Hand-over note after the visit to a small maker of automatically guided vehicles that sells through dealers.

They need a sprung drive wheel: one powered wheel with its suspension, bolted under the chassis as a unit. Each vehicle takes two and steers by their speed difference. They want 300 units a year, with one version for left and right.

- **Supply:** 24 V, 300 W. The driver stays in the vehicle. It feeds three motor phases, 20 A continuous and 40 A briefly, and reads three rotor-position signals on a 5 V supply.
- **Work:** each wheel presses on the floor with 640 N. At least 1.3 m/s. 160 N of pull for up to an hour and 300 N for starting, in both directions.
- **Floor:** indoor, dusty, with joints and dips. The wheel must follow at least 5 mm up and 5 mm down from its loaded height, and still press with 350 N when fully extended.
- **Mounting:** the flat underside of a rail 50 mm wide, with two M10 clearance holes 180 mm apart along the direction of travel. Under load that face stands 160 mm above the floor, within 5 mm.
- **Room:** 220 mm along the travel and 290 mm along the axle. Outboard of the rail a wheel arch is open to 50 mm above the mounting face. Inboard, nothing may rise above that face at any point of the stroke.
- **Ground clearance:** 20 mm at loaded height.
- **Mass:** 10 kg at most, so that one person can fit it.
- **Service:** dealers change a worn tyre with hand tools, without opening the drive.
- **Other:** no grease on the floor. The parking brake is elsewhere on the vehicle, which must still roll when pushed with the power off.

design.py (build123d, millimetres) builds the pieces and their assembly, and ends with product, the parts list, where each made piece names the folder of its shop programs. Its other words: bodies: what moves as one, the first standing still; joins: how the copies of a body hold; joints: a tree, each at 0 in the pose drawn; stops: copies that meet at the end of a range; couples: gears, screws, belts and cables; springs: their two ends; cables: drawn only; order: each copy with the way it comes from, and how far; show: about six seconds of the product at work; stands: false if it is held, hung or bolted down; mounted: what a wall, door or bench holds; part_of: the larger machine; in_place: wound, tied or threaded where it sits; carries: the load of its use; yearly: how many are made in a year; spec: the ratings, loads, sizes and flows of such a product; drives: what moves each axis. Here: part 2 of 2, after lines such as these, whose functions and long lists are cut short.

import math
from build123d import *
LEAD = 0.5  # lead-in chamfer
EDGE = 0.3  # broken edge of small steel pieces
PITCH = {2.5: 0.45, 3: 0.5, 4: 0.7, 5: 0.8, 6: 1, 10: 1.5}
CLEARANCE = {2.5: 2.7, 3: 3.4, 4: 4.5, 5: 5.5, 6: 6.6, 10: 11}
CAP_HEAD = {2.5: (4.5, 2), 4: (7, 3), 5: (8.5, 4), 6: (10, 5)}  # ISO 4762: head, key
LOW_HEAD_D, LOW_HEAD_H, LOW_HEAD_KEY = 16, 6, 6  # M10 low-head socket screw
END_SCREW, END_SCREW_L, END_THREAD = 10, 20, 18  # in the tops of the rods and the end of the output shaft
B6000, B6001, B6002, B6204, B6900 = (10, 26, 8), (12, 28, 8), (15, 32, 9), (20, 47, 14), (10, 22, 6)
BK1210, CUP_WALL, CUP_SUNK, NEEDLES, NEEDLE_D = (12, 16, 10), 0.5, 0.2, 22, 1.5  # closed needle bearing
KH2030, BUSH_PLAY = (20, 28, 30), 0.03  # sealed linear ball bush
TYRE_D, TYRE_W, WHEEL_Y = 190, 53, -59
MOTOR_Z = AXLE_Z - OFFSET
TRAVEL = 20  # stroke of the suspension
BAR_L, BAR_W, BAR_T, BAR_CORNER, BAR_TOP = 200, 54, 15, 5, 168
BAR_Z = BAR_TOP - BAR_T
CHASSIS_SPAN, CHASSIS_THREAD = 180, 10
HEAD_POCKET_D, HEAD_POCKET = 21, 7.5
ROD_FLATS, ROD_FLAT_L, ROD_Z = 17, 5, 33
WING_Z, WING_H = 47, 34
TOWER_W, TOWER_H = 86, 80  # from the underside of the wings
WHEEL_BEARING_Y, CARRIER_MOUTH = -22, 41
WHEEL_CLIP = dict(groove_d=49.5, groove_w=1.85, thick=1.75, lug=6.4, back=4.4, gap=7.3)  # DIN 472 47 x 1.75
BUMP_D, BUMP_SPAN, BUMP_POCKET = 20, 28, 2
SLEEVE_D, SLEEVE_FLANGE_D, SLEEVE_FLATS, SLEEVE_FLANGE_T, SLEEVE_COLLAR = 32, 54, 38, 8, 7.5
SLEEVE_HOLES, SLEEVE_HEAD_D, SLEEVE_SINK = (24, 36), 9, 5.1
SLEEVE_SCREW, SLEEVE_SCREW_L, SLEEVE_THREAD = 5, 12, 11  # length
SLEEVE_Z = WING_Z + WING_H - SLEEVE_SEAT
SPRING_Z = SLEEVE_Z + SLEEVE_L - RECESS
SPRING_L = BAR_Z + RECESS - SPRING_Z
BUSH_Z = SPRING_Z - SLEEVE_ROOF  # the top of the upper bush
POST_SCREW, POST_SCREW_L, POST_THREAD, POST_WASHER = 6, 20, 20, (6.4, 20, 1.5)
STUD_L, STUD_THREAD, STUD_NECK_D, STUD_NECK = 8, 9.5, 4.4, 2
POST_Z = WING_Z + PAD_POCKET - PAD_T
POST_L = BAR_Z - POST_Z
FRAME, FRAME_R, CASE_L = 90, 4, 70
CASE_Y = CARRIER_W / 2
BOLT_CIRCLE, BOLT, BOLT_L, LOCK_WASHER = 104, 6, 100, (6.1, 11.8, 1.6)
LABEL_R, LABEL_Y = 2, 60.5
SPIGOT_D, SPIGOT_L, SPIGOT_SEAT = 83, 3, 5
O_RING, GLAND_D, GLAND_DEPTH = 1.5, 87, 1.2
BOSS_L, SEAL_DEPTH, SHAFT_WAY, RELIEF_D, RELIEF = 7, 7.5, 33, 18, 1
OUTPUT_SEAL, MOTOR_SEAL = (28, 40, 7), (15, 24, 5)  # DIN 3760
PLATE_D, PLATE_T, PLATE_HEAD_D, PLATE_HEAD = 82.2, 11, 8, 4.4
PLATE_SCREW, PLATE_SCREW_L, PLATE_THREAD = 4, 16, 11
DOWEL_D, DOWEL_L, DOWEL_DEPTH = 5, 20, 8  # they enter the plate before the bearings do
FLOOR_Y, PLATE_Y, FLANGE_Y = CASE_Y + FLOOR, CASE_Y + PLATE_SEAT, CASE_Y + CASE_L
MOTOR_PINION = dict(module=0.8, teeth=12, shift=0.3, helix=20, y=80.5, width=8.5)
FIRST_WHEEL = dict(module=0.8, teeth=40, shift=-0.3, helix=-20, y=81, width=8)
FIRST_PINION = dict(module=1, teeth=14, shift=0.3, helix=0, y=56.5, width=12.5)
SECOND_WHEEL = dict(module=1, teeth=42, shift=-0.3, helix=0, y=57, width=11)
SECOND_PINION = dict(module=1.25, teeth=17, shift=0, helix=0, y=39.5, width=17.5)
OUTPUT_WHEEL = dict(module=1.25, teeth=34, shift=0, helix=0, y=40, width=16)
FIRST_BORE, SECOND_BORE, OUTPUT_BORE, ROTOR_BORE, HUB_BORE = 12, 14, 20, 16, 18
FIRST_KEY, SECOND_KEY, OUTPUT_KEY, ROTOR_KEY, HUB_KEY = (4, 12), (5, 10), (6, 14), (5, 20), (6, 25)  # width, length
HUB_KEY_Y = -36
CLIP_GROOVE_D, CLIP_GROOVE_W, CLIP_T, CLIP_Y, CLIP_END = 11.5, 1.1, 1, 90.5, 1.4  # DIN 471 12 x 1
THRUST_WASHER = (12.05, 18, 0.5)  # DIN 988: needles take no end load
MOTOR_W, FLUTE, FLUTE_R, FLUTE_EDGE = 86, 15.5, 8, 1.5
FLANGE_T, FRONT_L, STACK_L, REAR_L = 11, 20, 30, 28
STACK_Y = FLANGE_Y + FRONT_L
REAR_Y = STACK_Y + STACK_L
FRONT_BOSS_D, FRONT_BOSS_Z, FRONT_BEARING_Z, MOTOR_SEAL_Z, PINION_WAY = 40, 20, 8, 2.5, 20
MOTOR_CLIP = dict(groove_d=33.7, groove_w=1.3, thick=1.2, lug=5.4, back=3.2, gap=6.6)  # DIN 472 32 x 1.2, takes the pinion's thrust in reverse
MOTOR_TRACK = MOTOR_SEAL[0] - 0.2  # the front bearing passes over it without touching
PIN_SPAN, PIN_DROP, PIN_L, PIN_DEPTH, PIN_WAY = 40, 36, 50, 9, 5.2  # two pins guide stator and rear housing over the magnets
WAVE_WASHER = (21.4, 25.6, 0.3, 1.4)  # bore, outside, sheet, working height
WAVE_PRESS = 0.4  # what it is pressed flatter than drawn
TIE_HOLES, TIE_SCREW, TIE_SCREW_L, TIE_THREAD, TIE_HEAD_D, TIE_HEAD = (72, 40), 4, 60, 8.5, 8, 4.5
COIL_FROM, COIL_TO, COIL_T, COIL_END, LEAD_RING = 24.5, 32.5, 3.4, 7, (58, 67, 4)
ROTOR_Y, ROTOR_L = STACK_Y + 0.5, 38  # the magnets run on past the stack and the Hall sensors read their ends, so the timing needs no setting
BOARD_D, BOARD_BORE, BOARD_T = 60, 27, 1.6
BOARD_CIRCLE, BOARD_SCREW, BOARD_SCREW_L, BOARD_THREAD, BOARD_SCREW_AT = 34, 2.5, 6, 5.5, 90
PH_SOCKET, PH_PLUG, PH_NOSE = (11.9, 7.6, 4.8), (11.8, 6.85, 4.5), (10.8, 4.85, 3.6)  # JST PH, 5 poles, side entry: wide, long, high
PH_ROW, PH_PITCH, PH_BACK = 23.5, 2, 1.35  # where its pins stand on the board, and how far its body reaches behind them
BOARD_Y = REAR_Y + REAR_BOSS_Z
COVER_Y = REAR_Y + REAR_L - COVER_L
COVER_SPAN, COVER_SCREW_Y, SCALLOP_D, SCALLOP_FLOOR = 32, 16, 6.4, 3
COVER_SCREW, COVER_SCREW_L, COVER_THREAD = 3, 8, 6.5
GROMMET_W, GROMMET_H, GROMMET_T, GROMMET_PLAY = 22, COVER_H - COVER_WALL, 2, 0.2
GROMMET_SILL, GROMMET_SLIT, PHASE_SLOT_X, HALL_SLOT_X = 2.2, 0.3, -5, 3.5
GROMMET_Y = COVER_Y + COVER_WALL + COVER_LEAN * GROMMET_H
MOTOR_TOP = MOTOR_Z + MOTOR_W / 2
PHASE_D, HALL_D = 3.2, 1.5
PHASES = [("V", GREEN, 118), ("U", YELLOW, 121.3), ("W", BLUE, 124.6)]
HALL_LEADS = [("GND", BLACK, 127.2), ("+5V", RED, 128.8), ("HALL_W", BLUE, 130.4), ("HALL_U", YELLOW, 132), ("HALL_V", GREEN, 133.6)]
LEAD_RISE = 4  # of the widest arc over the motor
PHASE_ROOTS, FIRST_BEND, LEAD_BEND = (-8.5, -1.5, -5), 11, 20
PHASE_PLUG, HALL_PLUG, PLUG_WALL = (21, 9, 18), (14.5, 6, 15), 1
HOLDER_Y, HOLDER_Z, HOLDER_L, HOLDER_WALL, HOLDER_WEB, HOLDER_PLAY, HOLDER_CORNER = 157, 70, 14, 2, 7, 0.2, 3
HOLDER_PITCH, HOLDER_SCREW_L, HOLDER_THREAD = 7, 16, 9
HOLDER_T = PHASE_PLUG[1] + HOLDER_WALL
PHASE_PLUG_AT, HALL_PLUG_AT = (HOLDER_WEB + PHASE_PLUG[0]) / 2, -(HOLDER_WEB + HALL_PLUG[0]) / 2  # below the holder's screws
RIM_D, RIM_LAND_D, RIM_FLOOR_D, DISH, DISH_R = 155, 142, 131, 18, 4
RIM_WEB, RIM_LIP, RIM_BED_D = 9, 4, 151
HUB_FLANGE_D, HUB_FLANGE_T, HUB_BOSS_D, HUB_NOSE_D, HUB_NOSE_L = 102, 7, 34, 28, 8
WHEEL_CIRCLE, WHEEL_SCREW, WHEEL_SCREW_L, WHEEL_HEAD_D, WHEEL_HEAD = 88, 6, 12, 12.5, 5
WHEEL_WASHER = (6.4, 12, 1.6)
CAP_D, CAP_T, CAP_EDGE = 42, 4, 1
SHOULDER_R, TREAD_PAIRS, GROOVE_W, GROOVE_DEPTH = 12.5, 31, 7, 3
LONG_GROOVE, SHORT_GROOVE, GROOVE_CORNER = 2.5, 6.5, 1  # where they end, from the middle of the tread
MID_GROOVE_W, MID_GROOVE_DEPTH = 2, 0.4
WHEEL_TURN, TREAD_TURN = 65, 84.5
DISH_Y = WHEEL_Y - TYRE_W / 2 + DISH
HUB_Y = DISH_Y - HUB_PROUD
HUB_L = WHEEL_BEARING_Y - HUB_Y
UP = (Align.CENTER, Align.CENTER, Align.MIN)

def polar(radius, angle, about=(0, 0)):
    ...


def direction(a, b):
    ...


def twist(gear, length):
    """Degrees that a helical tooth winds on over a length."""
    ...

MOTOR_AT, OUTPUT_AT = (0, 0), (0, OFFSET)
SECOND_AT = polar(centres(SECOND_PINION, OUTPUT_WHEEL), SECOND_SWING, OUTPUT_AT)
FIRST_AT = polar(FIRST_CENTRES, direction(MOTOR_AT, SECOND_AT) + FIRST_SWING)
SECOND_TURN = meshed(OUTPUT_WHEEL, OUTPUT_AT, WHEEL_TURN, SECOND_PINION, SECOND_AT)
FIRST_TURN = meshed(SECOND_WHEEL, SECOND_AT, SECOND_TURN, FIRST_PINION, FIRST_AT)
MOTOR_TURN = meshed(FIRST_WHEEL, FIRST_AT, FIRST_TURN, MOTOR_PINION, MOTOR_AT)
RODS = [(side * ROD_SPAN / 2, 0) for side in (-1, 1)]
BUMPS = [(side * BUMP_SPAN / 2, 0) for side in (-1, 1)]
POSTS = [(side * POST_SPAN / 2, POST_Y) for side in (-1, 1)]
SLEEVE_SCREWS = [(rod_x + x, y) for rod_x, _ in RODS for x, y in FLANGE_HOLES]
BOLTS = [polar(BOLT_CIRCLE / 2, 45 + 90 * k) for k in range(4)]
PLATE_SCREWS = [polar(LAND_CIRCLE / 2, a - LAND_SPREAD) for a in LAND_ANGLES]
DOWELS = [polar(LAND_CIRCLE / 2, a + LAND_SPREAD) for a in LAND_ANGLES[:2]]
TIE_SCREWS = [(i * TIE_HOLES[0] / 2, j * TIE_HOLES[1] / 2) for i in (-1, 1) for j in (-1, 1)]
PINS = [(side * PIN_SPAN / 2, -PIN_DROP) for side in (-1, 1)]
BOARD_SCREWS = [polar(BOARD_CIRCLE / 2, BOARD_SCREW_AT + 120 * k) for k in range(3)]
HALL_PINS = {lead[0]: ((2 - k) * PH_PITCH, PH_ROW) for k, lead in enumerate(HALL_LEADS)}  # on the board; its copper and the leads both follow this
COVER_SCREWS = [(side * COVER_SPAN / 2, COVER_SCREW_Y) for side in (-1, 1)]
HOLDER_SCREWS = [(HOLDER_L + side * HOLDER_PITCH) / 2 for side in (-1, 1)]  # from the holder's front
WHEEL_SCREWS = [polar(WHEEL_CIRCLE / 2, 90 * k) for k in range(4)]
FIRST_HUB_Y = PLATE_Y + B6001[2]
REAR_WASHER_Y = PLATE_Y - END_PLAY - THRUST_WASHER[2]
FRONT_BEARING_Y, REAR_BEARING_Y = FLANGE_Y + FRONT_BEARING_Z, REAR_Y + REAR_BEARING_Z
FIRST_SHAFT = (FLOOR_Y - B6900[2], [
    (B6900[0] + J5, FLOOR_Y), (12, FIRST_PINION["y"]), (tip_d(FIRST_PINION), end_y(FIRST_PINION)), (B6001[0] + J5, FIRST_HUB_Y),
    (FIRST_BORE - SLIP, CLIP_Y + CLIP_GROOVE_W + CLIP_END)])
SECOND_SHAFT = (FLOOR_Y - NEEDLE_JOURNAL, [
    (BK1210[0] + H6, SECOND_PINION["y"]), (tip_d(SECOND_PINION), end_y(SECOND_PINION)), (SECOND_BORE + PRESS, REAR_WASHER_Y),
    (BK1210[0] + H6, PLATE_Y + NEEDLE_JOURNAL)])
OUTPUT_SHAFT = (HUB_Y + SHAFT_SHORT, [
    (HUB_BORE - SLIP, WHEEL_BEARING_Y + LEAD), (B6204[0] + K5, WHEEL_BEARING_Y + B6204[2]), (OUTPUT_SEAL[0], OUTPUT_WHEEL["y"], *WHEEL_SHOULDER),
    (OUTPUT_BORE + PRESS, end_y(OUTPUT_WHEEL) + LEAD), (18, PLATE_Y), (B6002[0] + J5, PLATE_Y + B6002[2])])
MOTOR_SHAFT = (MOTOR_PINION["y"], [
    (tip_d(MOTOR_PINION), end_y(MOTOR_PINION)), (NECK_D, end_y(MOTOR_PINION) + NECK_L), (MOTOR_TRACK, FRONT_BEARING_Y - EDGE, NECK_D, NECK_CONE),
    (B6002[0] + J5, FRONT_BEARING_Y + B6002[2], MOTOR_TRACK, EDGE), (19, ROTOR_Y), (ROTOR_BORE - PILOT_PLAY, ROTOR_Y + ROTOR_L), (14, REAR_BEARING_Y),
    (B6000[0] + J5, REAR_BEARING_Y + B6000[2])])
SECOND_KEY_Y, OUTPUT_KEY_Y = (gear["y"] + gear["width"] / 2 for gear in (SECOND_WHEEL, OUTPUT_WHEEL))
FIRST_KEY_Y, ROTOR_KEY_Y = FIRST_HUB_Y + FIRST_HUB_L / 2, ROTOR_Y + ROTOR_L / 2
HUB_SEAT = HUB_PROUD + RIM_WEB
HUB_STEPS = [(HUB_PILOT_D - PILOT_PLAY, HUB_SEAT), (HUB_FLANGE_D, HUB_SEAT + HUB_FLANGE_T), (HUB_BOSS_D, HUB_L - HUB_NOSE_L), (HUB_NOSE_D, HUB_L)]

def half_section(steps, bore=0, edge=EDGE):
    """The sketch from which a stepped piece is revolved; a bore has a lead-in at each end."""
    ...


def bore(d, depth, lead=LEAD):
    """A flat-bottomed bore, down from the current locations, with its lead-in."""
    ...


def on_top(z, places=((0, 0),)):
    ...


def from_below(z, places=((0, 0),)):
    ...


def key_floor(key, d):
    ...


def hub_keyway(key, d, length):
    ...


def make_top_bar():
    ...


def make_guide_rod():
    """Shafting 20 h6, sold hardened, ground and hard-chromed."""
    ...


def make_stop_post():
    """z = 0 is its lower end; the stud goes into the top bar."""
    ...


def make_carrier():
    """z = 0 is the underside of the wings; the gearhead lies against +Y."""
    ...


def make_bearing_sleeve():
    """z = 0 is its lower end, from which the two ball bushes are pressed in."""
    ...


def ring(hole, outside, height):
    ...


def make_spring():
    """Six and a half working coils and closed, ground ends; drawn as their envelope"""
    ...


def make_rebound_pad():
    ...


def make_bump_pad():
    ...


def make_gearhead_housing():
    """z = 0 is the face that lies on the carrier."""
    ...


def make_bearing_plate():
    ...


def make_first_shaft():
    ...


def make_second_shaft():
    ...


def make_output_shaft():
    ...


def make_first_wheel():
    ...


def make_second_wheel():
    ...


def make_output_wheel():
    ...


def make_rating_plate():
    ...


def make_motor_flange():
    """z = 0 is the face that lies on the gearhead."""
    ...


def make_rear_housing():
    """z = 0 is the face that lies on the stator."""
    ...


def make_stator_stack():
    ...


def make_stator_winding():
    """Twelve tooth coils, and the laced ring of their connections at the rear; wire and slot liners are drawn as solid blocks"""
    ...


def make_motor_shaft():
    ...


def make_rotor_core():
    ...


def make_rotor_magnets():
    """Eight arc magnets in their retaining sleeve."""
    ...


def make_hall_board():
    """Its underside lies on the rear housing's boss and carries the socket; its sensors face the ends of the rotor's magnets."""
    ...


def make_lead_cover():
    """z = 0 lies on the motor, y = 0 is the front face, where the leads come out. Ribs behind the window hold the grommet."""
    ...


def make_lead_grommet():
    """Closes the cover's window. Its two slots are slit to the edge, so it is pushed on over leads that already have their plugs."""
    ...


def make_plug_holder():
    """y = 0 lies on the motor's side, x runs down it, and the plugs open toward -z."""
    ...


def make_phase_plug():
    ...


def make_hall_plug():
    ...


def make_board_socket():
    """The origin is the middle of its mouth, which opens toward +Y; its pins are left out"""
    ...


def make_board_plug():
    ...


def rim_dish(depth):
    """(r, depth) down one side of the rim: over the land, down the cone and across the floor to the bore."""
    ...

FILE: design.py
def make_rim():
    """z = 0 is the middle of the tread."""
    half, back = TYRE_W / 2, TYRE_W - DISH - RIM_WEB
    bed = [(RIM_D / 2, half), (RIM_D / 2, half - RIM_LIP), (RIM_BED_D / 2, half - RIM_LIP)]
    with BuildPart() as rim:
        with BuildSketch(Plane.XZ) as section:
            Polygon(*[(r, z - half) for r, z in rim_dish(DISH)][::-1], *[(r, -z) for r, z in bed], *bed[::-1], *[(r, half - z) for r, z in rim_dish(back)], align=None)
            fillet([v for v in section.vertices() if abs(v.X - RIM_FLOOR_D / 2) < 0.01], DISH_R)
            chamfer(section.vertices().group_by(Axis.X)[0], LEAD)
        revolve(axis=Axis.Z)
        with from_below(DISH - half, WHEEL_SCREWS):
            bore(WHEEL_HEAD_D, WHEEL_HEAD, 0)
            bore(CLEARANCE[WHEEL_SCREW], RIM_WEB, 0)
    return rim.part


def make_tyre():
    """Solid rubber, cured on the rim. Long and short grooves take turns, and a long one faces a short one."""
    half, floor = TYRE_W / 2, TYRE_D / 2 - GROOVE_DEPTH
    with BuildPart() as grooves:
        for side in (-1, 1):
            for step, (end, corner) in enumerate(((LONG_GROOVE, GROOVE_CORNER), (SHORT_GROOVE, GROOVE_W / 2 - 0.3))):
                turn = (step + (side > 0)) * 180 / TREAD_PAIRS
                with BuildSketch(Plane(polar(floor, turn), x_dir=polar(1, turn + 90), z_dir=polar(1, turn))):
                    with Locations((0, side * (end + half / 2))):
                        RectangleRounded(GROOVE_W, half, corner)
        extrude(amount=2 * GROOVE_DEPTH)
    with BuildPart() as tyre:
        with BuildSketch(Plane.XZ) as section:
            with Locations((RIM_D / 2, 0)):
                Rectangle((TYRE_D - RIM_D) / 2, TYRE_W, align=(Align.MIN, Align.CENTER))
            fillet(section.vertices().group_by(Axis.X)[-1], SHOULDER_R)
            with Locations((RIM_BED_D / 2, 0)):
                Rectangle((RIM_D - RIM_BED_D) / 2, TYRE_W - 2 * RIM_LIP, align=(Align.MIN, Align.CENTER))
            with Locations((TYRE_D / 2, 0)):
                Polygon((-MID_GROOVE_DEPTH, 0), (0, -MID_GROOVE_W / 2), (0, MID_GROOVE_W / 2), align=None, mode=Mode.SUBTRACT)
        revolve(axis=Axis.Z)
        with PolarLocations(0, TREAD_PAIRS):
            add(grooves.part, mode=Mode.SUBTRACT)
    return tyre.part


def make_hub():
    section = half_section(HUB_STEPS, HUB_BORE, LEAD)
    with BuildPart() as hub:
        revolve(section, Axis.Z)
        hub_keyway(HUB_KEY, HUB_BORE, HUB_L)
        with on_top(HUB_SEAT + HUB_FLANGE_T, WHEEL_SCREWS):
            bore(WHEEL_SCREW, HUB_FLANGE_T, 0)
    return hub.part


def make_centre_cap():
    with BuildPart() as cap:
        Cylinder(CAP_D / 2, CAP_T, align=UP)
        chamfer(cap.edges().group_by(Axis.Z)[0], CAP_EDGE)
        with on_top(CAP_T):
            bore(CLEARANCE[END_SCREW], CAP_T, 0)
    return cap.part


# ================================================================ standard parts
def socket_screw(d, length, head_d=None, head_h=None, key=None, dome=0):
    head_d, key, head_h = head_d or CAP_HEAD[d][0], key or CAP_HEAD[d][1], head_h or d
    with BuildPart() as screw:
        with BuildSketch(Plane.XZ):
            with BuildLine():
                shank = Polyline((0, head_h), (0, -length), (0.4 * d, -length), (d / 2, 0.1 * d - length), (d / 2, 0), (head_d / 2, 0))
                if dome:
                    Line(shank @ 1, (head_d / 2, 0.15 * head_h))
                    RadiusArc((head_d / 2, 0.15 * head_h), (0.62 * key, head_h), -dome)
                    Line((0.62 * key, head_h), shank @ 0)
                else:
                    Polyline(shank @ 1, (head_d / 2, 0.9 * head_h), (head_d / 2 - 0.1 * head_h, head_h), shank @ 0)
            make_face()
        revolve(axis=Axis.Z)
        with BuildSketch(Plane.XY.offset(head_h)):
            RegularPolygon(key / 2, 6, major_radius=False)
        extrude(amount=-0.6 * head_h, mode=Mode.SUBTRACT)
    return screw.part


def make_end_screw():
    return socket_screw(END_SCREW, END_SCREW_L, LOW_HEAD_D, LOW_HEAD_H, LOW_HEAD_KEY)


def make_wheel_screw():
    return socket_screw(WHEEL_SCREW, WHEEL_SCREW_L, 10.5, 3.3, 4, dome=5.6)  # ISO 7380


def cover_screw_of(length):
    return socket_screw(COVER_SCREW, length, 5.7, 1.65, 2, dome=3)  # ISO 7380


def make_lock_washer():
    hole, outside, thick = LOCK_WASHER
    with BuildPart() as washer:
        Cylinder(outside / 2, thick, align=UP)
        Cylinder(hole / 2, thick, align=UP, mode=Mode.SUBTRACT)
        with Locations(Location((outside / 2, 0, thick / 2), (30, 0, 0))):
            Box(outside / 2, 0.4, 4 * thick, mode=Mode.SUBTRACT)
    return washer.part


def bearing_rings(size):
    """The inner and the outer ring of a sealed ball bearing; its balls and seals count with the outer one"""
    hole, outside, width = size
    between = hole + 0.32 * (outside - hole)
    rings = []
    for inside_d, outside_d, fitted in ((hole, between, 0), (between + 0.2, outside, -1)):
        with BuildPart() as race:
            with BuildSketch(Plane.XZ) as section:
                with Locations((inside_d / 2, 0)):
                    Rectangle((outside_d - inside_d) / 2, width, align=(Align.MIN, Align.MIN))
                chamfer(section.vertices().group_by(Axis.X)[fitted], EDGE)
            revolve(axis=Axis.Z)
        rings.append(race.part)
    return rings


def make_linear_bearing():
    """A drawn shell with recirculating balls and a lip seal at each end, drawn as one ring"""
    hole, outside, length = KH2030
    section = half_section([(outside, length)], hole + BUSH_PLAY, LEAD)
    with BuildPart() as bush:
        revolve(section, Axis.Z)
    return bush.part


def make_needle_cup():
    """The origin is its middle; it is open toward +Z."""
    hole, outside, length = BK1210
    with BuildPart() as cup:
        Cylinder(outside / 2, length)
        fillet(cup.edges().filter_by(GeomType.CIRCLE), 0.8 * CUP_WALL)
        Cylinder(outside / 2 - CUP_WALL, length - 2 * CUP_WALL, mode=Mode.SUBTRACT)
        Cylinder(hole / 2 + 0.2 * NEEDLE_D, length / 2, align=UP, mode=Mode.SUBTRACT)
    return cup.part


def make_needle_cage():
    middle, room = (BK1210[0] + NEEDLE_D) / 2, BK1210[2] - 2 * CUP_WALL
    with BuildPart() as cage:
        Cylinder(middle + 0.25 * NEEDLE_D, room - 0.2)
        Cylinder(middle - 0.2 * NEEDLE_D, room, mode=Mode.SUBTRACT)
        with PolarLocations(middle, NEEDLES):
            Cylinder(NEEDLE_D / 2 - 0.01, room - 0.4 * NEEDLE_D - 0.6)
    return cage.part


def shaft_seal(size):
    """z = 0 is the air side; the lip with its garter spring faces the grease."""
    r, room, width = size[0] / 2, (size[1] - size[0]) / 2, size[2]
    case = [(0.93, 0), (1, 0.1), (1, 0.9), (0.93, 1), (0.76, 1), (0.72, 0.95), (0.72, 0.28)]
    lip = [(0.3, 0.28), (0.25, 0.42), (0.3, 0.56), (0.3, 0.76), (0.36, 0.8), (0.36, 0.88), (0.3, 0.95), (0.23, 0.95), (0, 0.72), (0.2, 0.28), (0.22, 0)]
    with BuildPart() as seal:
        with BuildSketch(Plane.XZ):
            Polygon(*[(r + a * room, b * width) for a, b in case], *[(r + a * width, b * width) for a, b in lip], align=None)
            with Locations((r + 0.34 * width, 0.66 * width)):
                Circle(0.07 * width)
        revolve(axis=Axis.Z)
    return seal.part


def make_o_ring():
    """The gland squeezes it by a fifth; drawn round"""
    with BuildPart() as o_ring:
        with BuildSketch(Plane.XZ):
            with Locations(((SPIGOT_D + GLAND_D) / 4, 0)):
                Circle(O_RING / 2)
        revolve(axis=Axis.Z)
    return o_ring.part


def parallel_key(key):
    with BuildPart() as piece:
        with BuildSketch():
            SlotOverall(key[1], key[0])
        extrude(amount=key[0])
        chamfer(piece.edges().group_by(Axis.Z)[0] + piece.edges().group_by(Axis.Z)[-1], 0.2)
    return piece.part


def dowel_pin(length):
    with BuildPart() as pin:
        Cylinder(DOWEL_D / 2, length, align=UP)
        chamfer(pin.edges().filter_by(GeomType.CIRCLE), LEAD)
    return pin.part


def make_shaft_circlip():
    inner, lug, back, gap = CLIP_GROOVE_D / 2, 3.3, 1.8, 2.4
    with BuildPart() as clip:
        with BuildSketch():
            with Locations((0, 0.2 * back)):
                Circle(inner + 0.8 * back)
            Rectangle(gap + 6, inner + lug, align=(Align.CENTER, Align.MAX))
            Circle(inner + lug, mode=Mode.INTERSECT)
            Circle(inner, mode=Mode.SUBTRACT)
            Rectangle(gap, 2 * (inner + lug), align=(Align.CENTER, Align.MAX), mode=Mode.SUBTRACT)
            with Locations(*[polar(inner + lug / 2, 270 + side * 24) for side in (-1, 1)]):
                Circle(0.75, mode=Mode.SUBTRACT)
        extrude(amount=CLIP_T)
    return clip.part


def bore_circlip(size):
    outer, lug, back, gap = size["groove_d"] / 2, size["lug"], size["back"], size["gap"]
    with BuildPart() as clip:
        with BuildSketch():
            Circle(outer)
            with Locations((0, -0.2 * back)):
                Circle(outer - 0.8 * back, mode=Mode.SUBTRACT)
            with Locations((0, -outer)):
                Rectangle(gap + 10, 2 * lug)
            Circle(outer, mode=Mode.INTERSECT)
            Rectangle(gap, 2 * outer, align=(Align.CENTER, Align.MAX), mode=Mode.SUBTRACT)
            with Locations(*[(side * (gap / 2 + 2.5), 0.6 * lug - outer) for side in (-1, 1)]):
                Circle(1.25, mode=Mode.SUBTRACT)
        extrude(amount=size["thick"])
    return clip.part


def make_wheel_circlip():
    return bore_circlip(WHEEL_CLIP)


def make_motor_circlip():
    return bore_circlip(MOTOR_CLIP)


def make_wave_washer():
    hole, outside, sheet, high = WAVE_WASHER
    wave, middle = (high + WAVE_PRESS - sheet) / 2, (high - sheet) / 2
    rims = [Edge.make_spline([(*polar(d / 2, a), middle + wave * math.cos(math.radians(3 * a))) for a in range(0, 360, 10)], periodic=True) for d in (hole, outside)]
    with BuildPart() as washer:
        extrude(Face.make_surface_from_curves(*rims), amount=sheet, dir=(0, 0, 1))
    return washer.part


# ================================================================ places
FLIP = Location((0, 0, 0), (0, 180, 0))


def point(y, at=MOTOR_AT):
    return [-at[0], y, MOTOR_Z + at[1]]


def line(y, at=MOTOR_AT, turn=0):
    """A place on the drive line: at is seen from behind the motor, from its axis."""
    return Plane(point(y, at), x_dir=(-1, 0, 0), z_dir=(0, 1, 0)).location * Rot(0, 0, turn)


def on_output(y):
    return line(y, OUTPUT_AT, WHEEL_TURN)


def on_second(y):
    return line(y, SECOND_AT, SECOND_TURN)


def on_first(y):
    return line(y, FIRST_AT, FIRST_TURN)


def on_motor(y):
    return line(y, MOTOR_AT, MOTOR_TURN)


def keyed(key, d):
    return Location((key_floor(key, d), 0, 0), (0, 90, 0))


ON_BOARD = line(BOARD_Y) * FLIP
PH_MOUTH = ON_BOARD * Pos(0, PH_ROW - PH_BACK + PH_SOCKET[1], -PH_SOCKET[2] / 2) * FLIP
ON_SIDE = Plane((MOTOR_W / 2, HOLDER_Y, HOLDER_Z), x_dir=(0, 0, -1), z_dir=(0, -1, 0)).location
PHASE_PLUG_PLACE, HALL_PLUG_PLACE = ON_SIDE * Pos(PHASE_PLUG_AT, PHASE_PLUG[1] / 2), ON_SIDE * Pos(HALL_PLUG_AT, HALL_PLUG[1] / 2)

if __name__ == "__main__":
    rod, sleeve, bush, spring = make_guide_rod(), make_bearing_sleeve(), make_linear_bearing(), make_spring()
    post, post_washer, post_screw = make_stop_post(), ring(*POST_WASHER), socket_screw(POST_SCREW, POST_SCREW_L)
    rebound_pad, bump_pad, end_screw = make_rebound_pad(), make_bump_pad(), make_end_screw()
    sleeve_screw, plate_screw = socket_screw(SLEEVE_SCREW, SLEEVE_SCREW_L), socket_screw(PLATE_SCREW, PLATE_SCREW_L)
    tie_screw, board_screw = socket_screw(TIE_SCREW, TIE_SCREW_L), socket_screw(BOARD_SCREW, BOARD_SCREW_L)
    cover_screw, holder_screw = cover_screw_of(COVER_SCREW_L), cover_screw_of(HOLDER_SCREW_L)
    bolt, lock_washer, dowel, guide_pin = socket_screw(BOLT, BOLT_L), make_lock_washer(), dowel_pin(DOWEL_L), dowel_pin(PIN_L)
    wheel_screw, wheel_washer = make_wheel_screw(), ring(*WHEEL_WASHER)
    wheel_bearing, counter_bearing, plate_bearing = bearing_rings(B6204), bearing_rings(B6900), bearing_rings(B6001)
    tail_bearing, front_bearing, rear_bearing = bearing_rings(B6002), bearing_rings(B6002), bearing_rings(B6000)
    needle_cup, needle_cage, thrust_washer = make_needle_cup(), make_needle_cage(), ring(*THRUST_WASHER)
    cup_places = [line(FLOOR_Y - CUP_SUNK - BK1210[2] / 2, SECOND_AT), line(PLATE_Y + CUP_SUNK + BK1210[2] / 2, SECOND_AT) * FLIP]

    assembly = Compound(children=[
        Location((0, 0, BAR_Z)) * make_top_bar(),  # Top bar-1
        *[Location((x, y, ROD_Z)) * rod for x, y in RODS],  # Guide rod
        *[Location((x, y, BAR_TOP - HEAD_POCKET)) * end_screw for x, y in RODS],  # End screw
        *[Location((x, y, POST_Z)) * post for x, y in POSTS],  # Stop post
        *[Location((x, y, POST_Z)) * FLIP * post_washer for x, y in POSTS],  # Stop washer
        *[Location((x, y, POST_Z - POST_WASHER[2])) * FLIP * post_screw for x, y in POSTS],  # Stop screw
        *[Location((x, y, POST_Z)) * rebound_pad for x, y in POSTS],  # Rebound pad
        *[Location((x, y, SPRING_Z)) * spring for x, y in RODS],  # Spring
        Location((0, 0, WING_Z)) * make_carrier(),  # Carrier-1
        *[Location((x, y, SLEEVE_Z)) * sleeve for x, y in RODS],  # Bearing sleeve
        *[Location((x, y, BUSH_Z - k * KH2030[2])) * bush for x, y in RODS for k in (1, 2)],  # Linear bearing
        *[Location((x, y, WING_Z + WING_H + SLEEVE_FLANGE_T - SLEEVE_SINK)) * sleeve_screw for x, y in SLEEVE_SCREWS],  # Bearing screw
        *[Location((x, y, WING_Z + TOWER_H - BUMP_POCKET)) * bump_pad for x, y in BUMPS],  # Bump pad
        line(WHEEL_BEARING_Y, OUTPUT_AT) * wheel_bearing[0],  # Wheel bearing inner-1
        line(WHEEL_BEARING_Y, OUTPUT_AT) * wheel_bearing[1],  # Wheel bearing outer-1
        line(WHEEL_BEARING_Y + B6204[2], OUTPUT_AT) * make_wheel_circlip(),  # Bore circlip-1
        line(CASE_Y) * make_gearhead_housing(),  # Gearhead housing-1
        Location((0, LABEL_Y, MOTOR_Z + FRAME / 2)) * make_rating_plate(),  # Rating plate-1
        line(CASE_Y - BOSS_L + SEAL_DEPTH - OUTPUT_SEAL[2], OUTPUT_AT) * shaft_seal(OUTPUT_SEAL),  # Output seal-1
        line(PLATE_Y, OUTPUT_AT) * tail_bearing[0],  # Tail bearing inner-1
        line(PLATE_Y, OUTPUT_AT) * tail_bearing[1],  # Tail bearing outer-1
        line(FIRST_SHAFT[0], FIRST_AT) * counter_bearing[0],  # Counter bearing inner-1
        line(FIRST_SHAFT[0], FIRST_AT) * counter_bearing[1],  # Counter bearing outer-1
        line(PLATE_Y, FIRST_AT) * plate_bearing[0],  # Plate bearing inner-1
        line(PLATE_Y, FIRST_AT) * plate_bearing[1],  # Plate bearing outer-1
        *[place * needle_cup for place in cup_places],  # Needle cup
        *[place * needle_cage for place in cup_places],  # Needle cage
        *[line(y, SECOND_AT) * thrust_washer for y in (FLOOR_Y, REAR_WASHER_Y)],  # Thrust washer
        line(PLATE_Y) * make_bearing_plate(),  # Bearing plate-1
        *[line(PLATE_Y - DOWEL_DEPTH, at) * dowel for at in DOWELS],  # Dowel
        *[line(PLATE_Y + PLATE_T - PLATE_HEAD, at) * plate_screw for at in PLATE_SCREWS],  # Plate screw
        on_output(OUTPUT_SHAFT[0]) * make_output_shaft(),  # Output shaft-1
        on_output(OUTPUT_KEY_Y) * keyed(OUTPUT_KEY, OUTPUT_BORE) * parallel_key(OUTPUT_KEY),  # Output key-1
        on_output(OUTPUT_WHEEL["y"]) * make_output_wheel(),  # Output wheel-1
        on_second(SECOND_SHAFT[0]) * make_second_shaft(),  # Second shaft-1
        on_second(SECOND_KEY_Y) * keyed(SECOND_KEY, SECOND_BORE) * parallel_key(SECOND_KEY),  # Second key-1
        on_second(SECOND_WHEEL["y"]) * make_second_wheel(),  # Second wheel-1
        on_first(FIRST_SHAFT[0]) * make_first_shaft(),  # First shaft-1
        on_first(FIRST_KEY_Y) * keyed(FIRST_KEY, FIRST_BORE) * parallel_key(FIRST_KEY),  # First key-1
        on_first(FIRST_HUB_Y) * make_first_wheel(),  # First wheel-1
        on_first(CLIP_Y) * make_shaft_circlip(),  # Shaft circlip-1
        line(FLANGE_Y - GLAND_DEPTH / 2) * make_o_ring(),  # O-ring-1
        line(FLANGE_Y) * make_motor_flange(),  # Motor flange-1
        line(FLANGE_Y + MOTOR_SEAL_Z + MOTOR_SEAL[2]) * FLIP * shaft_seal((MOTOR_TRACK, *MOTOR_SEAL[1:])),  # Motor seal-1
        *[line(STACK_Y - PIN_DEPTH, at) * guide_pin for at in PINS],  # Guide pin
        line(FRONT_BEARING_Y) * front_bearing[0],  # Front bearing inner-1
        line(FRONT_BEARING_Y) * front_bearing[1],  # Front bearing outer-1
        line(FRONT_BEARING_Y + B6002[2]) * make_motor_circlip(),  # Motor circlip-1
        on_motor(MOTOR_SHAFT[0]) * make_motor_shaft(),  # Motor shaft-1
        on_motor(ROTOR_KEY_Y) * keyed(ROTOR_KEY, ROTOR_BORE) * parallel_key(ROTOR_KEY),  # Rotor key-1
        on_motor(ROTOR_Y) * make_rotor_core(),  # Rotor core-1
        on_motor(ROTOR_Y) * make_rotor_magnets(),  # Rotor magnets-1
        line(REAR_BEARING_Y) * rear_bearing[0],  # Rear bearing inner-1
        line(REAR_BEARING_Y) * rear_bearing[1],  # Rear bearing outer-1
        line(REAR_BEARING_Y + B6000[2]) * make_wave_washer(),  # Wave washer-1
        line(STACK_Y) * make_stator_stack(),  # Stator stack-1
        line(STACK_Y) * make_stator_winding(),  # Stator winding-1
        line(REAR_Y) * make_rear_housing(),  # Rear housing-1
        ON_BOARD * make_hall_board(),  # Hall board-1
        PH_MOUTH * make_board_socket(),  # Board socket-1
        PH_MOUTH * make_board_plug(),  # Board plug-1
        *[line(BOARD_Y - BOARD_T, at) * FLIP * board_screw for at in BOARD_SCREWS],  # Board screw
        *[line(REAR_Y + REAR_L - TIE_HEAD, at) * tie_screw for at in TIE_SCREWS],  # Tie screw
        Location((0, COVER_Y, MOTOR_TOP)) * make_lead_cover(),  # Lead cover-1
        Location((0, GROMMET_Y + GROMMET_T, MOTOR_TOP), (90, 0, 0)) * make_lead_grommet(),  # Lead grommet-1
        *[Location((x, COVER_Y + y, MOTOR_TOP + SCALLOP_FLOOR)) * cover_screw for x, y in COVER_SCREWS],  # Cover screw
        ON_SIDE * make_plug_holder(),  # Plug holder-1
        *[ON_SIDE * Location((0, HOLDER_T, -along), (-90, 0, 0)) * holder_screw for along in HOLDER_SCREWS],  # Holder screw
        PHASE_PLUG_PLACE * make_phase_plug(),  # Phase plug-1
        HALL_PLUG_PLACE * make_hall_plug(),  # Hall plug-1
        *[line(FLANGE_Y + FLANGE_T, at) * lock_washer for at in BOLTS],  # Lock washer
        *[line(FLANGE_Y + FLANGE_T + LOCK_WASHER[2], at) * bolt for at in BOLTS],  # Gearhead bolt
        on_output(HUB_KEY_Y) * keyed(HUB_KEY, HUB_BORE) * parallel_key(HUB_KEY),  # Hub key-1
        on_output(HUB_Y) * make_hub(),  # Hub-1
        on_output(HUB_Y - CAP_T) * make_centre_cap(),  # Centre cap-1
        on_output(HUB_Y - CAP_T) * FLIP * end_screw,  # End screw-3
        on_output(WHEEL_Y) * make_rim(),  # Rim-1
        line(WHEEL_Y, OUTPUT_AT, TREAD_TURN) * make_tyre(),  # Tyre-1
        *[on_output(DISH_Y + WHEEL_HEAD) * Pos(*at) * FLIP * wheel_washer for at in WHEEL_SCREWS],  # Wheel washer
        *[on_output(DISH_Y + WHEEL_HEAD - WHEEL_WASHER[2]) * Pos(*at) * FLIP * wheel_screw for at in WHEEL_SCREWS],  # Wheel screw
    ])


# ================================================================ product
def copies(name, count):
    return [f"{name}-{k + 1}" for k in range(count)]


def made(folder, material, finish, **more):
    return {"folder": folder, "material": material, "finish": finish, **more}


def bought(name, material, finish, grams, **more):
    return {"bought": name, "material": material, "finish": finish, "grams": grams, **more}


def cap_screw(d, length, finish="blackened steel"):
    return {"bought": f"ISO4762 M{d}x{length}", "finish": finish}


def key_part(key):
    return bought(f"parallel key DIN6885 A {key[0]} x {key[0]} x {key[1]}, steel C45", "steel C45", "bright steel", round(0.0074 * key[0] ** 2 * key[1], 1))


def bearing_parts(name, number):
    return {f"{name} {which}": {"bought": f"BEARING {number}"} for which in ("inner", "outer")}


def rings(name, number=1):
    return [f"{name} inner-{number}", f"{name} outer-{number}"]


def needle_bearing(number):
    return [f"Needle cup-{number}", f"Needle cage-{number}"]


def thread(male, d, start, end):
    return {"male": male, "d": d, "pitch": PITCH[d], "from": list(start), "to": list(end)}


def step(names, way, travel, **more):
    return {"put": [names] if isinstance(names, str) else names, "from": list(way), "travel": travel, **more}


def hinge(name, y, at):
    return {"name": name, "type": "hinge", "on": "carrier", "moves": name, "at": point(y, at), "axis": [0, -1, 0]}


def gears(follows, drive, pinion, wheel, between):
    return {"follows": follows, "drive": drive, "ratio": -wheel["teeth"] / pinion["teeth"], "between": between}


def lead(leads, k, d, start, slot_x, plug_size, plug_place):
    """One lead: up through the rear housing, forward through the grommet, over the motor's corner, down its side and back into its plug."""
    _, colour, y = leads[k]
    high, side, outside = MOTOR_TOP + GROMMET_SILL + (k + 0.5) * d, (MOTOR_W + d) / 2, COVER_Y - LEAD
    over = high + LEAD_RISE * (outside - y) / LEAD_BEND
    pin = (plug_place * Pos(((len(leads) - 1) / 2 - k) * (plug_size[0] - 2 * PLUG_WALL) / len(leads), 0)).position
    way = [(start, ABOVE), ([*start[:2], high - FIRST_BEND], ABOVE), ([slot_x, start[1] - FIRST_BEND, high], FRONT), ([slot_x, outside, high], FRONT),
           ([slot_x + outside - y, y, over], AHEAD), ([side - LEAD_BEND, y, over], AHEAD), ([side, y, over - LEAD_BEND], BELOW),
           ([side, y, pin.Z + LEAD_BEND], BELOW), ([pin.X, y + LEAD_BEND, pin.Z], REAR), (pin, REAR)]
    return {"d": d, "finish": f"{colour} plastic", "through": [["carrier", list(p), list(heading)] for p, heading in way]}


def phase_lead(k):
    x = PHASE_ROOTS[k]
    root = [x, REAR_Y + COIL_END + LEAD_RING[2] / 4, MOTOR_Z + math.sqrt((LEAD_RING[1] / 2) ** 2 - x**2)]
    return lead(PHASES, k, PHASE_D, root, PHASE_SLOT_X, PHASE_PLUG, PHASE_PLUG_PLACE)

def hall_lead(k):
    """It leaves the board's plug in line with the pin of its own net."""
    x, y = HALL_PINS[HALL_LEADS[k][0]]
    start = (ON_BOARD * Pos(x, y - PH_BACK + PH_SOCKET[1] + PH_PLUG[1] - PH_NOSE[1], -PH_SOCKET[2] / 2)).position
    return lead(HALL_LEADS, k, HALL_D, list(start), HALL_SLOT_X, HALL_PLUG, HALL_PLUG_PLACE)


ABOVE, BELOW, FRONT, REAR, AHEAD = (0, 0, 1), (0, 0, -1), (0, -1, 0), (0, 1, 0), (1, 0, 0)
ALUMINIUM, GEAR_STEEL = "aluminium 6061-T6", "case-hardening steel 16MnCr5"
MOTOR_KIT = "frameless brushless motor 86 square x 30, 24 V 300 W, 3000 rpm, 0.955 N m, 8 poles"
NEEDLE_BEARING = "closed needle bearing BK1210, 12 x 16 x 10"
MOTOR_TORQUE, MOTOR_PEAK, MOTOR_RPM, EFFICIENCY, WHEEL_LOAD = 0.955, 2.1, 3000, 0.9, 640
RATIO = math.prod(wheel["teeth"] / pinion["teeth"] for pinion, wheel in ((MOTOR_PINION, FIRST_WHEEL), (FIRST_PINION, SECOND_WHEEL), (SECOND_PINION, OUTPUT_WHEEL)))


def outward(turn):
    """The way in which a key on a shaft at that angle lifts out."""
    x, z = polar(1, turn)
    return (-x, 0, z)


FIRST_RAISED, FIRST_ASIDE = 7, 5.2  # the first shaft's front bearing goes down beside the second wheel, then under it into its seat

product = {
    "name": "Sprung AGV drive wheel, 24 V 300 W",
    "yearly": 300,
    "pieces": {
        "Top bar": made("top_bar", ALUMINIUM, "aluminium", threads=[thread(False, POST_SCREW, (x, y, 0), (x, y, STUD_THREAD)) for x, y in POSTS]),
        "Guide rod": made("guide_rod", "hardened shaft steel", "chrome"),
        "Bearing sleeve": made("bearing_sleeve", "steel C45", "blackened steel"),
        "Spring": made("spring", "spring steel", "blackened steel"),
        "Stop post": made("stop_post", "free-cutting steel 11SMnPb30", "zinc steel",
                          threads=[thread(True, POST_SCREW, (0, 0, POST_L + STUD_L), (0, 0, POST_L + STUD_NECK))]),
        "Rebound pad": made("rebound_pad", "rubber NBR", "black rubber"),
        "Bump pad": made("bump_pad", "rubber NBR", "black rubber"),
        "Carrier": made("carrier", ALUMINIUM, "aluminium"),
        "Gearhead housing": made("gearhead_housing", ALUMINIUM, "#45484a paint", inside="aluminium"),
        "Rating plate": made("rating_plate", "PET", "white plastic"),
        "Bearing plate": made("bearing_plate", ALUMINIUM, "aluminium"),
        "Output shaft": made("output_shaft", "alloy steel 42CrMo4", "ground steel"),
        "Output wheel": made("output_wheel", GEAR_STEEL, "steel"),
        "Second shaft": made("second_shaft", GEAR_STEEL, "steel"),
        "Second wheel": made("second_wheel", GEAR_STEEL, "steel"),
        "First shaft": made("first_shaft", GEAR_STEEL, "steel"),
        "First wheel": made("first_wheel", GEAR_STEEL, "steel"),
        "Motor flange": made("motor_flange", ALUMINIUM, "#bdb8ac paint"),
        "Rear housing": made("rear_housing", ALUMINIUM, "#bdb8ac paint"),
        "Motor shaft": made("motor_shaft", GEAR_STEEL, "steel"),
        "Rotor core": made("rotor_core", "free-cutting steel 11SMnPb30", "steel"),
        "Hall board": made("hall_board", "FR4", "green"),
        "Lead cover": made("lead_cover", "PC-ABS V0", "black plastic"),
        "Lead grommet": made("lead_grommet", "rubber NBR", "black rubber"),
        "Plug holder": made("plug_holder", "PA12", "black plastic"),
        "Hub": made("hub", "steel C45", "zinc steel"),
        "Centre cap": made("centre_cap", "steel C45", "blackened steel"),
        "Rim": made("rim", ALUMINIUM, "polished aluminium"),
        "Tyre": made("tyre", "rubber NR", "black rubber"),
        "Stator stack": bought(MOTOR_KIT, "laminated silicon steel", "#33383b paint", 810),
        "Stator winding": bought(MOTOR_KIT, "copper, varnished", "copper", 230),
        "Rotor magnets": bought(MOTOR_KIT, "neodymium magnet", "nickel", 97),
        "Linear bearing": bought("linear ball bush KH2030-PP, 20 x 28 x 30, recirculating balls, sealed and greased, 1170 N", "bearing steel", "bright steel", 33),
        **bearing_parts("Wheel bearing", 6204), **bearing_parts("Tail bearing", 6002), **bearing_parts("Counter bearing", 6900),
        **bearing_parts("Plate bearing", 6001), **bearing_parts("Front bearing", 6002), **bearing_parts("Rear bearing", 6000),
        "Needle cup": bought(NEEDLE_BEARING, "case-hardened sheet steel", "bright steel", 2.9),
        "Needle cage": bought(NEEDLE_BEARING, "bearing steel", "bright steel", 2.3),
        "Thrust washer": bought("shim ring 12 x 18 x 0.5, steel, DIN 988", "hardened steel", "bright steel", 0.6),
        "Output seal": bought("rotary shaft seal 28 x 40 x 7, type A, nbr", "rubber", "black rubber", 9.9),
        "Motor seal": bought("rotary shaft seal 15 x 24 x 5, type A, nbr", "rubber", "black rubber", 3.5),
        "O-ring": {"bought": "ORING 83.5x1.5", "material": "rubber NBR"},
        "Bore circlip": bought("bore circlip DIN 472 47 x 1.75, groove 49.5 x 1.85", "spring steel", "blackened spring steel", 6.5),
        "Motor circlip": bought("bore circlip DIN 472 32 x 1.2, groove 33.7 x 1.3", "spring steel", "blackened spring steel", 2.2),
        "Shaft circlip": bought("shaft circlip DIN 471 12 x 1, groove 11.5 x 1.1", "spring steel", "blackened spring steel", 0.5),
        "Wave washer": bought("wave spring washer for bearing 6000, 25.6 x 21.4 x 0.3, 40 N", "spring steel", "bright steel", 0.4, flexible=True),
        "Dowel": bought("hardened dowel pin 5 m6 x 20, steel, ISO 8734", "hardened steel, 60 HRC", "ground steel", 3.1),
        "Guide pin": bought("hardened dowel pin 5 m6 x 50, steel, ISO 8734", "hardened steel, 60 HRC", "ground steel", 7.7),
        "Hub key": key_part(HUB_KEY), "Output key": key_part(OUTPUT_KEY), "Second key": key_part(SECOND_KEY),
        "First key": key_part(FIRST_KEY), "Rotor key": key_part(ROTOR_KEY),
        "End screw": bought("low-head socket screw M10x20, head 16 x 6, 10.9, with locking patch", "steel", "blackened steel", 19,
                            threads=[thread(True, END_SCREW, (0, 0, 0), (0, 0, -END_SCREW_L))]),
        "Bearing screw": cap_screw(SLEEVE_SCREW, SLEEVE_SCREW_L),
        "Stop screw": cap_screw(POST_SCREW, POST_SCREW_L),
        "Stop washer": bought("large or penny washer M6, 20 x 1.5, zinc steel", "steel", "zinc steel", 3.3),
        "Plate screw": cap_screw(PLATE_SCREW, PLATE_SCREW_L),
        "Tie screw": cap_screw(TIE_SCREW, TIE_SCREW_L),
        "Board screw": cap_screw(BOARD_SCREW, BOARD_SCREW_L, "stainless steel"),
        "Gearhead bolt": cap_screw(BOLT, BOLT_L),
        "Lock washer": bought("spring lock washer M6, DIN 127 B, 6.1 x 11.8 x 1.6", "spring steel", "blackened steel", 0.9),
        "Cover screw": {"bought": f"ISO7380 M{COVER_SCREW}x{COVER_SCREW_L}", "finish": "blackened steel"},
        "Holder screw": {"bought": f"ISO7380 M{COVER_SCREW}x{HOLDER_SCREW_L}", "finish": "blackened steel"},
        "Wheel screw": {"bought": f"ISO7380 M{WHEEL_SCREW}x{WHEEL_SCREW_L}", "finish": "stainless steel"},
        "Wheel washer": {"bought": f"ISO7089 M{WHEEL_SCREW}", "finish": "stainless steel"},
        "Phase plug": bought("keyed cable plug MR60, 3 poles, 30 A, 60 A peak", "PA6", "yellow plastic", 5),
        "Hall plug": bought("keyed cable plug, 5 poles, 2.5 pitch, 3 A", "PA6", "black plastic", 1.5),
        "Board socket": bought("board socket JST S5B-PH-K-S, 5 poles, 2 pitch, side entry, 2 A", "PA6", "white plastic", 0.4),
        "Board plug": bought("keyed cable plug JST PHR-5, 5 poles, 2 pitch, 2 A", "PA6", "white plastic", 0.3),
    },
    "bodies": {
        "frame": ["Top bar-1", *copies("Guide rod", 2), *copies("End screw", 2), *copies("Stop post", 2), *copies("Stop washer", 2), *copies("Stop screw", 2), *copies("Spring", 2)],
        "carrier": [
            "Carrier-1", *copies("Bearing sleeve", 2), *copies("Linear bearing", 4), *copies("Bearing screw", 8), *copies("Rebound pad", 2), *copies("Bump pad", 2),
            "Wheel bearing outer-1", "Bore circlip-1", "Gearhead housing-1", "Rating plate-1", "Output seal-1", "Tail bearing outer-1", "Counter bearing outer-1",
            "Plate bearing outer-1", *needle_bearing(1), *needle_bearing(2), "Bearing plate-1", *copies("Dowel", 2), *copies("Plate screw", 3), "O-ring-1",
            "Motor flange-1", *copies("Guide pin", 2), "Motor seal-1", "Motor circlip-1", "Front bearing outer-1", "Rear bearing outer-1", "Wave washer-1",
            "Stator stack-1", "Stator winding-1", "Rear housing-1", "Hall board-1", "Board socket-1", "Board plug-1", *copies("Board screw", 3),
            *copies("Tie screw", 4), "Lead cover-1", "Lead grommet-1", *copies("Cover screw", 2), "Plug holder-1", *copies("Holder screw", 2),
            "Phase plug-1", "Hall plug-1", *copies("Lock washer", 4), *copies("Gearhead bolt", 4)],
        "wheel": [
            "Output shaft-1", "Output key-1", "Output wheel-1", "Wheel bearing inner-1", "Tail bearing inner-1", "Hub key-1",
            "Hub-1", "Centre cap-1", "End screw-3", "Rim-1", "Tyre-1", *copies("Wheel washer", 4), *copies("Wheel screw", 4)],
        "second shaft": ["Second shaft-1", "Second key-1", "Second wheel-1", *copies("Thrust washer", 2)],
        "first shaft": ["First shaft-1", "First key-1", "First wheel-1", "Shaft circlip-1", "Counter bearing inner-1", "Plate bearing inner-1"],
        "rotor": ["Motor shaft-1", "Rotor key-1", "Rotor core-1", "Rotor magnets-1", "Front bearing inner-1", "Rear bearing inner-1"],
    },
    # Screws without a lock washer or a locking patch are set with thread locker, and the gearhead is filled a third with grease; neither is listed
    "joins": [
        ["Tyre-1", "Rim-1", "overmould"],
        ["Output wheel-1", "Output shaft-1", "press"], ["Second wheel-1", "Second shaft-1", "press"],
        ["First wheel-1", "First shaft-1", "glue"], ["Rotor core-1", "Motor shaft-1", "glue"],  # retaining compound, besides their keys
        *[[f"{name} bearing inner-1", "Output shaft-1", "press"] for name in ("Wheel", "Tail")],
        *[[f"{name} bearing inner-1", "First shaft-1", "press"] for name in ("Counter", "Plate")],
        *[[f"{name} bearing inner-1", "Motor shaft-1", "press"] for name in ("Front", "Rear")],
        ["Needle cup-1", "Gearhead housing-1", "press"], ["Needle cup-2", "Bearing plate-1", "press"],
        *[[bush, f"Bearing sleeve-{k // 2 + 1}", "press"] for k, bush in enumerate(copies("Linear bearing", 4))],
        ["Output seal-1", "Gearhead housing-1", "press"], ["Motor seal-1", "Motor flange-1", "press"],
        *[[pin, "Gearhead housing-1", "press"] for pin in copies("Dowel", 2)],
        *[[pin, "Motor flange-1", "press"] for pin in copies("Guide pin", 2)],
        ["Rotor magnets-1", "Rotor core-1", "glue"], ["Rating plate-1", "Gearhead housing-1", "glue"],
        *[[pad, "Carrier-1", "glue"] for pad in copies("Bump pad", 2) + copies("Rebound pad", 2)],
        ["Board socket-1", "Hall board-1", "solder"], ["Board plug-1", "Board socket-1", "press"],
        ["Bore circlip-1", "Carrier-1", "snap"], ["Motor circlip-1", "Motor flange-1", "snap"], ["Shaft circlip-1", "First shaft-1", "snap"],
    ],
    "joints": [
        {"name": "suspension", "type": "slide", "on": "frame", "moves": "carrier", "at": [0, 0, WING_Z + WING_H], "axis": [0, 0, 1], "range": [0, TRAVEL]},
        hinge("wheel", WHEEL_BEARING_Y, OUTPUT_AT), hinge("second shaft", FLOOR_Y, SECOND_AT), hinge("first shaft", FLOOR_Y, FIRST_AT), hinge("rotor", STACK_Y, MOTOR_AT),
    ],
    "stops": [
        {"joint": "suspension", "at": 0, "between": ["Rebound pad-1", "Stop washer-1"]},
        {"joint": "suspension", "at": TRAVEL, "between": ["Bump pad-1", "Top bar-1"]},
    ],
    "couples": [
        gears("second shaft", "wheel", SECOND_PINION, OUTPUT_WHEEL, ["Second shaft-1", "Output wheel-1"]),
        gears("first shaft", "second shaft", FIRST_PINION, SECOND_WHEEL, ["First shaft-1", "Second wheel-1"]),
        gears("rotor", "first shaft", MOTOR_PINION, FIRST_WHEEL, ["Motor shaft-1", "First wheel-1"]),
    ],
    "springs": [{"copy": f"Spring-{k + 1}", "from": ["carrier", [x, y, SPRING_Z]], "to": ["frame", [x, y, SPRING_Z + SPRING_L]]} for k, (x, y) in enumerate(RODS)],
    "drives": [{"joint": "wheel", "by": ["Stator stack-1", "Rotor magnets-1"], "rated": round(MOTOR_TORQUE * RATIO * EFFICIENCY, 1),
                "peak": round(MOTOR_PEAK * RATIO * EFFICIENCY), "speed": round(6 * MOTOR_RPM / RATIO), "brake": False}],
    # Supply: 24 V from the vehicle's battery, through its 30 A fuse and emergency stop contactor, to a three-phase driver in the vehicle.
    # Motor: under 18 A rated, 40 A peak; phases U, V, W (yellow, green, blue; 2.5 mm2) from the phase plug to the winding.
    # Hall sensors: 5 V, 20 mA from the driver; red, black and three signal leads (0.15 mm2) from the Hall plug to the board's plug and socket.
    # The unit has no brake, fan or stop button of its own. The vehicle's harness brings the slack for the stroke.
    "cables": [*[phase_lead(k) for k in range(len(PHASES))], *[hall_lead(k) for k in range(len(HALL_LEADS))]],
    "order": [
        {"group": "output", "steps": [{"put": ["Output shaft-1"]}, step("Output key-1", outward(WHEEL_TURN), 10), step("Output wheel-1", REAR, 45)]},
        # Grease holds the thrust washers and the wave washer while they are carried.
        {"group": "second", "steps": [
            {"put": ["Second shaft-1"]}, step("Second key-1", outward(SECOND_TURN), 12), step("Second wheel-1", REAR, 25),
            step("Thrust washer-1", FRONT, 12), step("Thrust washer-2", REAR, 12)]},
        {"group": "first", "steps": [{"put": ["First shaft-1"]}, step(rings("Counter bearing"), FRONT, 10), step(rings("Plate bearing"), REAR, 30)]},
        {"group": "case", "steps": [
            {"put": ["Gearhead housing-1"]}, step("Output seal-1", FRONT, 12), step(needle_bearing(1), REAR, 75), step(copies("Dowel", 2), REAR, 40),
            step("Rating plate-1", ABOVE, 5)]},
        {"group": "plate", "steps": [{"put": ["Bearing plate-1"]}, step(needle_bearing(2), FRONT, 15)]},
        {"group": "spindle", "steps": [{"put": ["Motor shaft-1"]}, step(rings("Front bearing"), FRONT, 45)]},
        {"group": "armature", "steps": [{"put": ["Rotor core-1"]}, step("Rotor magnets-1", REAR, 45)]},
        {"group": "board", "steps": [{"put": ["Hall board-1"]}, step("Board socket-1", REAR, 10)]},
        {"group": "rear end", "steps": [
            {"put": ["Rear housing-1"]}, step("Wave washer-1", FRONT, 30), step("@board", FRONT, 25), step(copies("Board screw", 3), FRONT, 25)]},
        # The stator comes with its leads and plug, and the Hall leads are a tested harness with a plug at each end: nothing is threaded or soldered here.
        {"group": "motor", "steps": [
            {"put": ["Motor flange-1"]}, step(copies("Guide pin", 2), REAR, 15), step("Motor seal-1", REAR, 30), step("@spindle", REAR, 50), step("Motor circlip-1", REAR, 65),
            step("Rotor key-1", outward(MOTOR_TURN), 12), step("@armature", REAR, 60), step(rings("Rear bearing"), REAR, 12),
            step(["Stator stack-1", "Stator winding-1"], REAR, 70), step("@rear end", REAR, 35), step(copies("Tie screw", 4), REAR, 70),
            step("Board plug-1", ABOVE, 25), step("Lead grommet-1", ABOVE, 15), step("Lead cover-1", ABOVE, 20), step(copies("Cover screw", 2), ABOVE, 25),
            step(["Phase plug-1", "Hall plug-1"], AHEAD, 10), step("Plug holder-1", AHEAD, 15), step(copies("Holder screw", 2), AHEAD, 25)]},
        {"group": "road wheel", "steps": [{"put": ["Rim-1"]}, {"put": ["Tyre-1"], "in_place": "poured"}]},  # wrapped on raw and cured in the mould
        *[{"group": f"guide {k}", "steps": [{"put": [f"Bearing sleeve-{k}"]}, step(f"Linear bearing-{2 * k - 1}", BELOW, 65), step(f"Linear bearing-{2 * k}", BELOW, 35)]}
          for k in (1, 2)],
        # The gearhead is built on the carrier, which lies wheel face down on a tube under the wheel bearing's inner ring.
        # The shafts go in one at a time, and each then stands in its front bearing.
        {"group": "slide", "steps": [
            {"put": ["Carrier-1"]}, step("@guide 1", ABOVE, 100), step("@guide 2", ABOVE, 100), step(copies("Bearing screw", 8), ABOVE, 65),
            step(copies("Bump pad", 2), ABOVE, 10), step(copies("Rebound pad", 2), BELOW, 25),
            step(rings("Wheel bearing"), REAR, 55), step("Bore circlip-1", REAR, 40), step("@case", REAR, 15),
            step("@output", REAR, 170), step("@second", REAR, 75), step(rings("Tail bearing"), REAR, 35),
            step("@first", REAR, 0, path=[[0, FIRST_RAISED, 0], [FIRST_ASIDE * v for v in outward(direction(SECOND_AT, FIRST_AT))], [0, 65, 0]]),
            step("@plate", REAR, 35), step(copies("Plate screw", 3), REAR, 45),
            step("First key-1", outward(FIRST_TURN), 0, path=[[3 * v for v in outward(FIRST_TURN)], [0, 25, 0]]),
            step("First wheel-1", REAR, 25), step("Shaft circlip-1", REAR, 12), step("O-ring-1", REAR, 5),
            step("@motor", REAR, 25, lead=360 / twist(MOTOR_PINION, 1), at=point(FLANGE_Y)),  # only the rotor turns as its pinion enters
            step(copies("Lock washer", 4), REAR, 75), step(copies("Gearhead bolt", 4), REAR, 170)]},
        # With the springs still free, the stop screws already take six turns, and then draw the slide home. The rods' screws get their torque last.
        {"put": ["Top bar-1"]}, step(copies("Guide rod", 2), BELOW, 10), step(copies("End screw", 2), ABOVE, 30), step(copies("Stop post", 2), BELOW, 25),
        step(copies("Spring", 2), BELOW, 130), step("@slide", BELOW, 110), step(copies("Stop washer", 2), BELOW, 20), step(copies("Stop screw", 2), BELOW, 40),
        step("Hub key-1", outward(WHEEL_TURN), 0, path=[[5 * v for v in outward(WHEEL_TURN)], [0, -50, 0]]),
        step("Hub-1", FRONT, 55), step("Centre cap-1", FRONT, 10), step("End screw-3", FRONT, 30),
        step("@road wheel", FRONT, 50), step(copies("Wheel washer", 4), FRONT, 30), step(copies("Wheel screw", 4), FRONT, 40),
    ],
    "show": [
        {"move": {"wheel": 180, "suspension": TRAVEL / 2}, "seconds": 1.5},
        {"move": {"wheel": 450, "suspension": TRAVEL}, "seconds": 1, "steady": True},
        {"move": {"wheel": 720, "suspension": TRAVEL / 4}, "seconds": 1, "steady": True},
        {"move": {"wheel": 900, "suspension": TRAVEL / 2}, "seconds": 1},
        {"move": {"wheel": 720, "suspension": 0}, "seconds": 1.5},
    ],
    "carries": [{"on": ["Tyre-1"], "newtons": WHEEL_LOAD, "way": [0, 0, 1]}],
    "stands": False,
    "mounted": ["Top bar-1"],
    "part_of": "automatically guided vehicle",
    "spec": {
        "grams": 9000,
        "volts": 24, "watts": 300,
        "loads": [{"joint": "wheel", "newton_metres": MOTOR_TORQUE * RATIO}],
        "mates": [["Top bar-1", f"M{CHASSIS_THREAD}"]],
    },
}
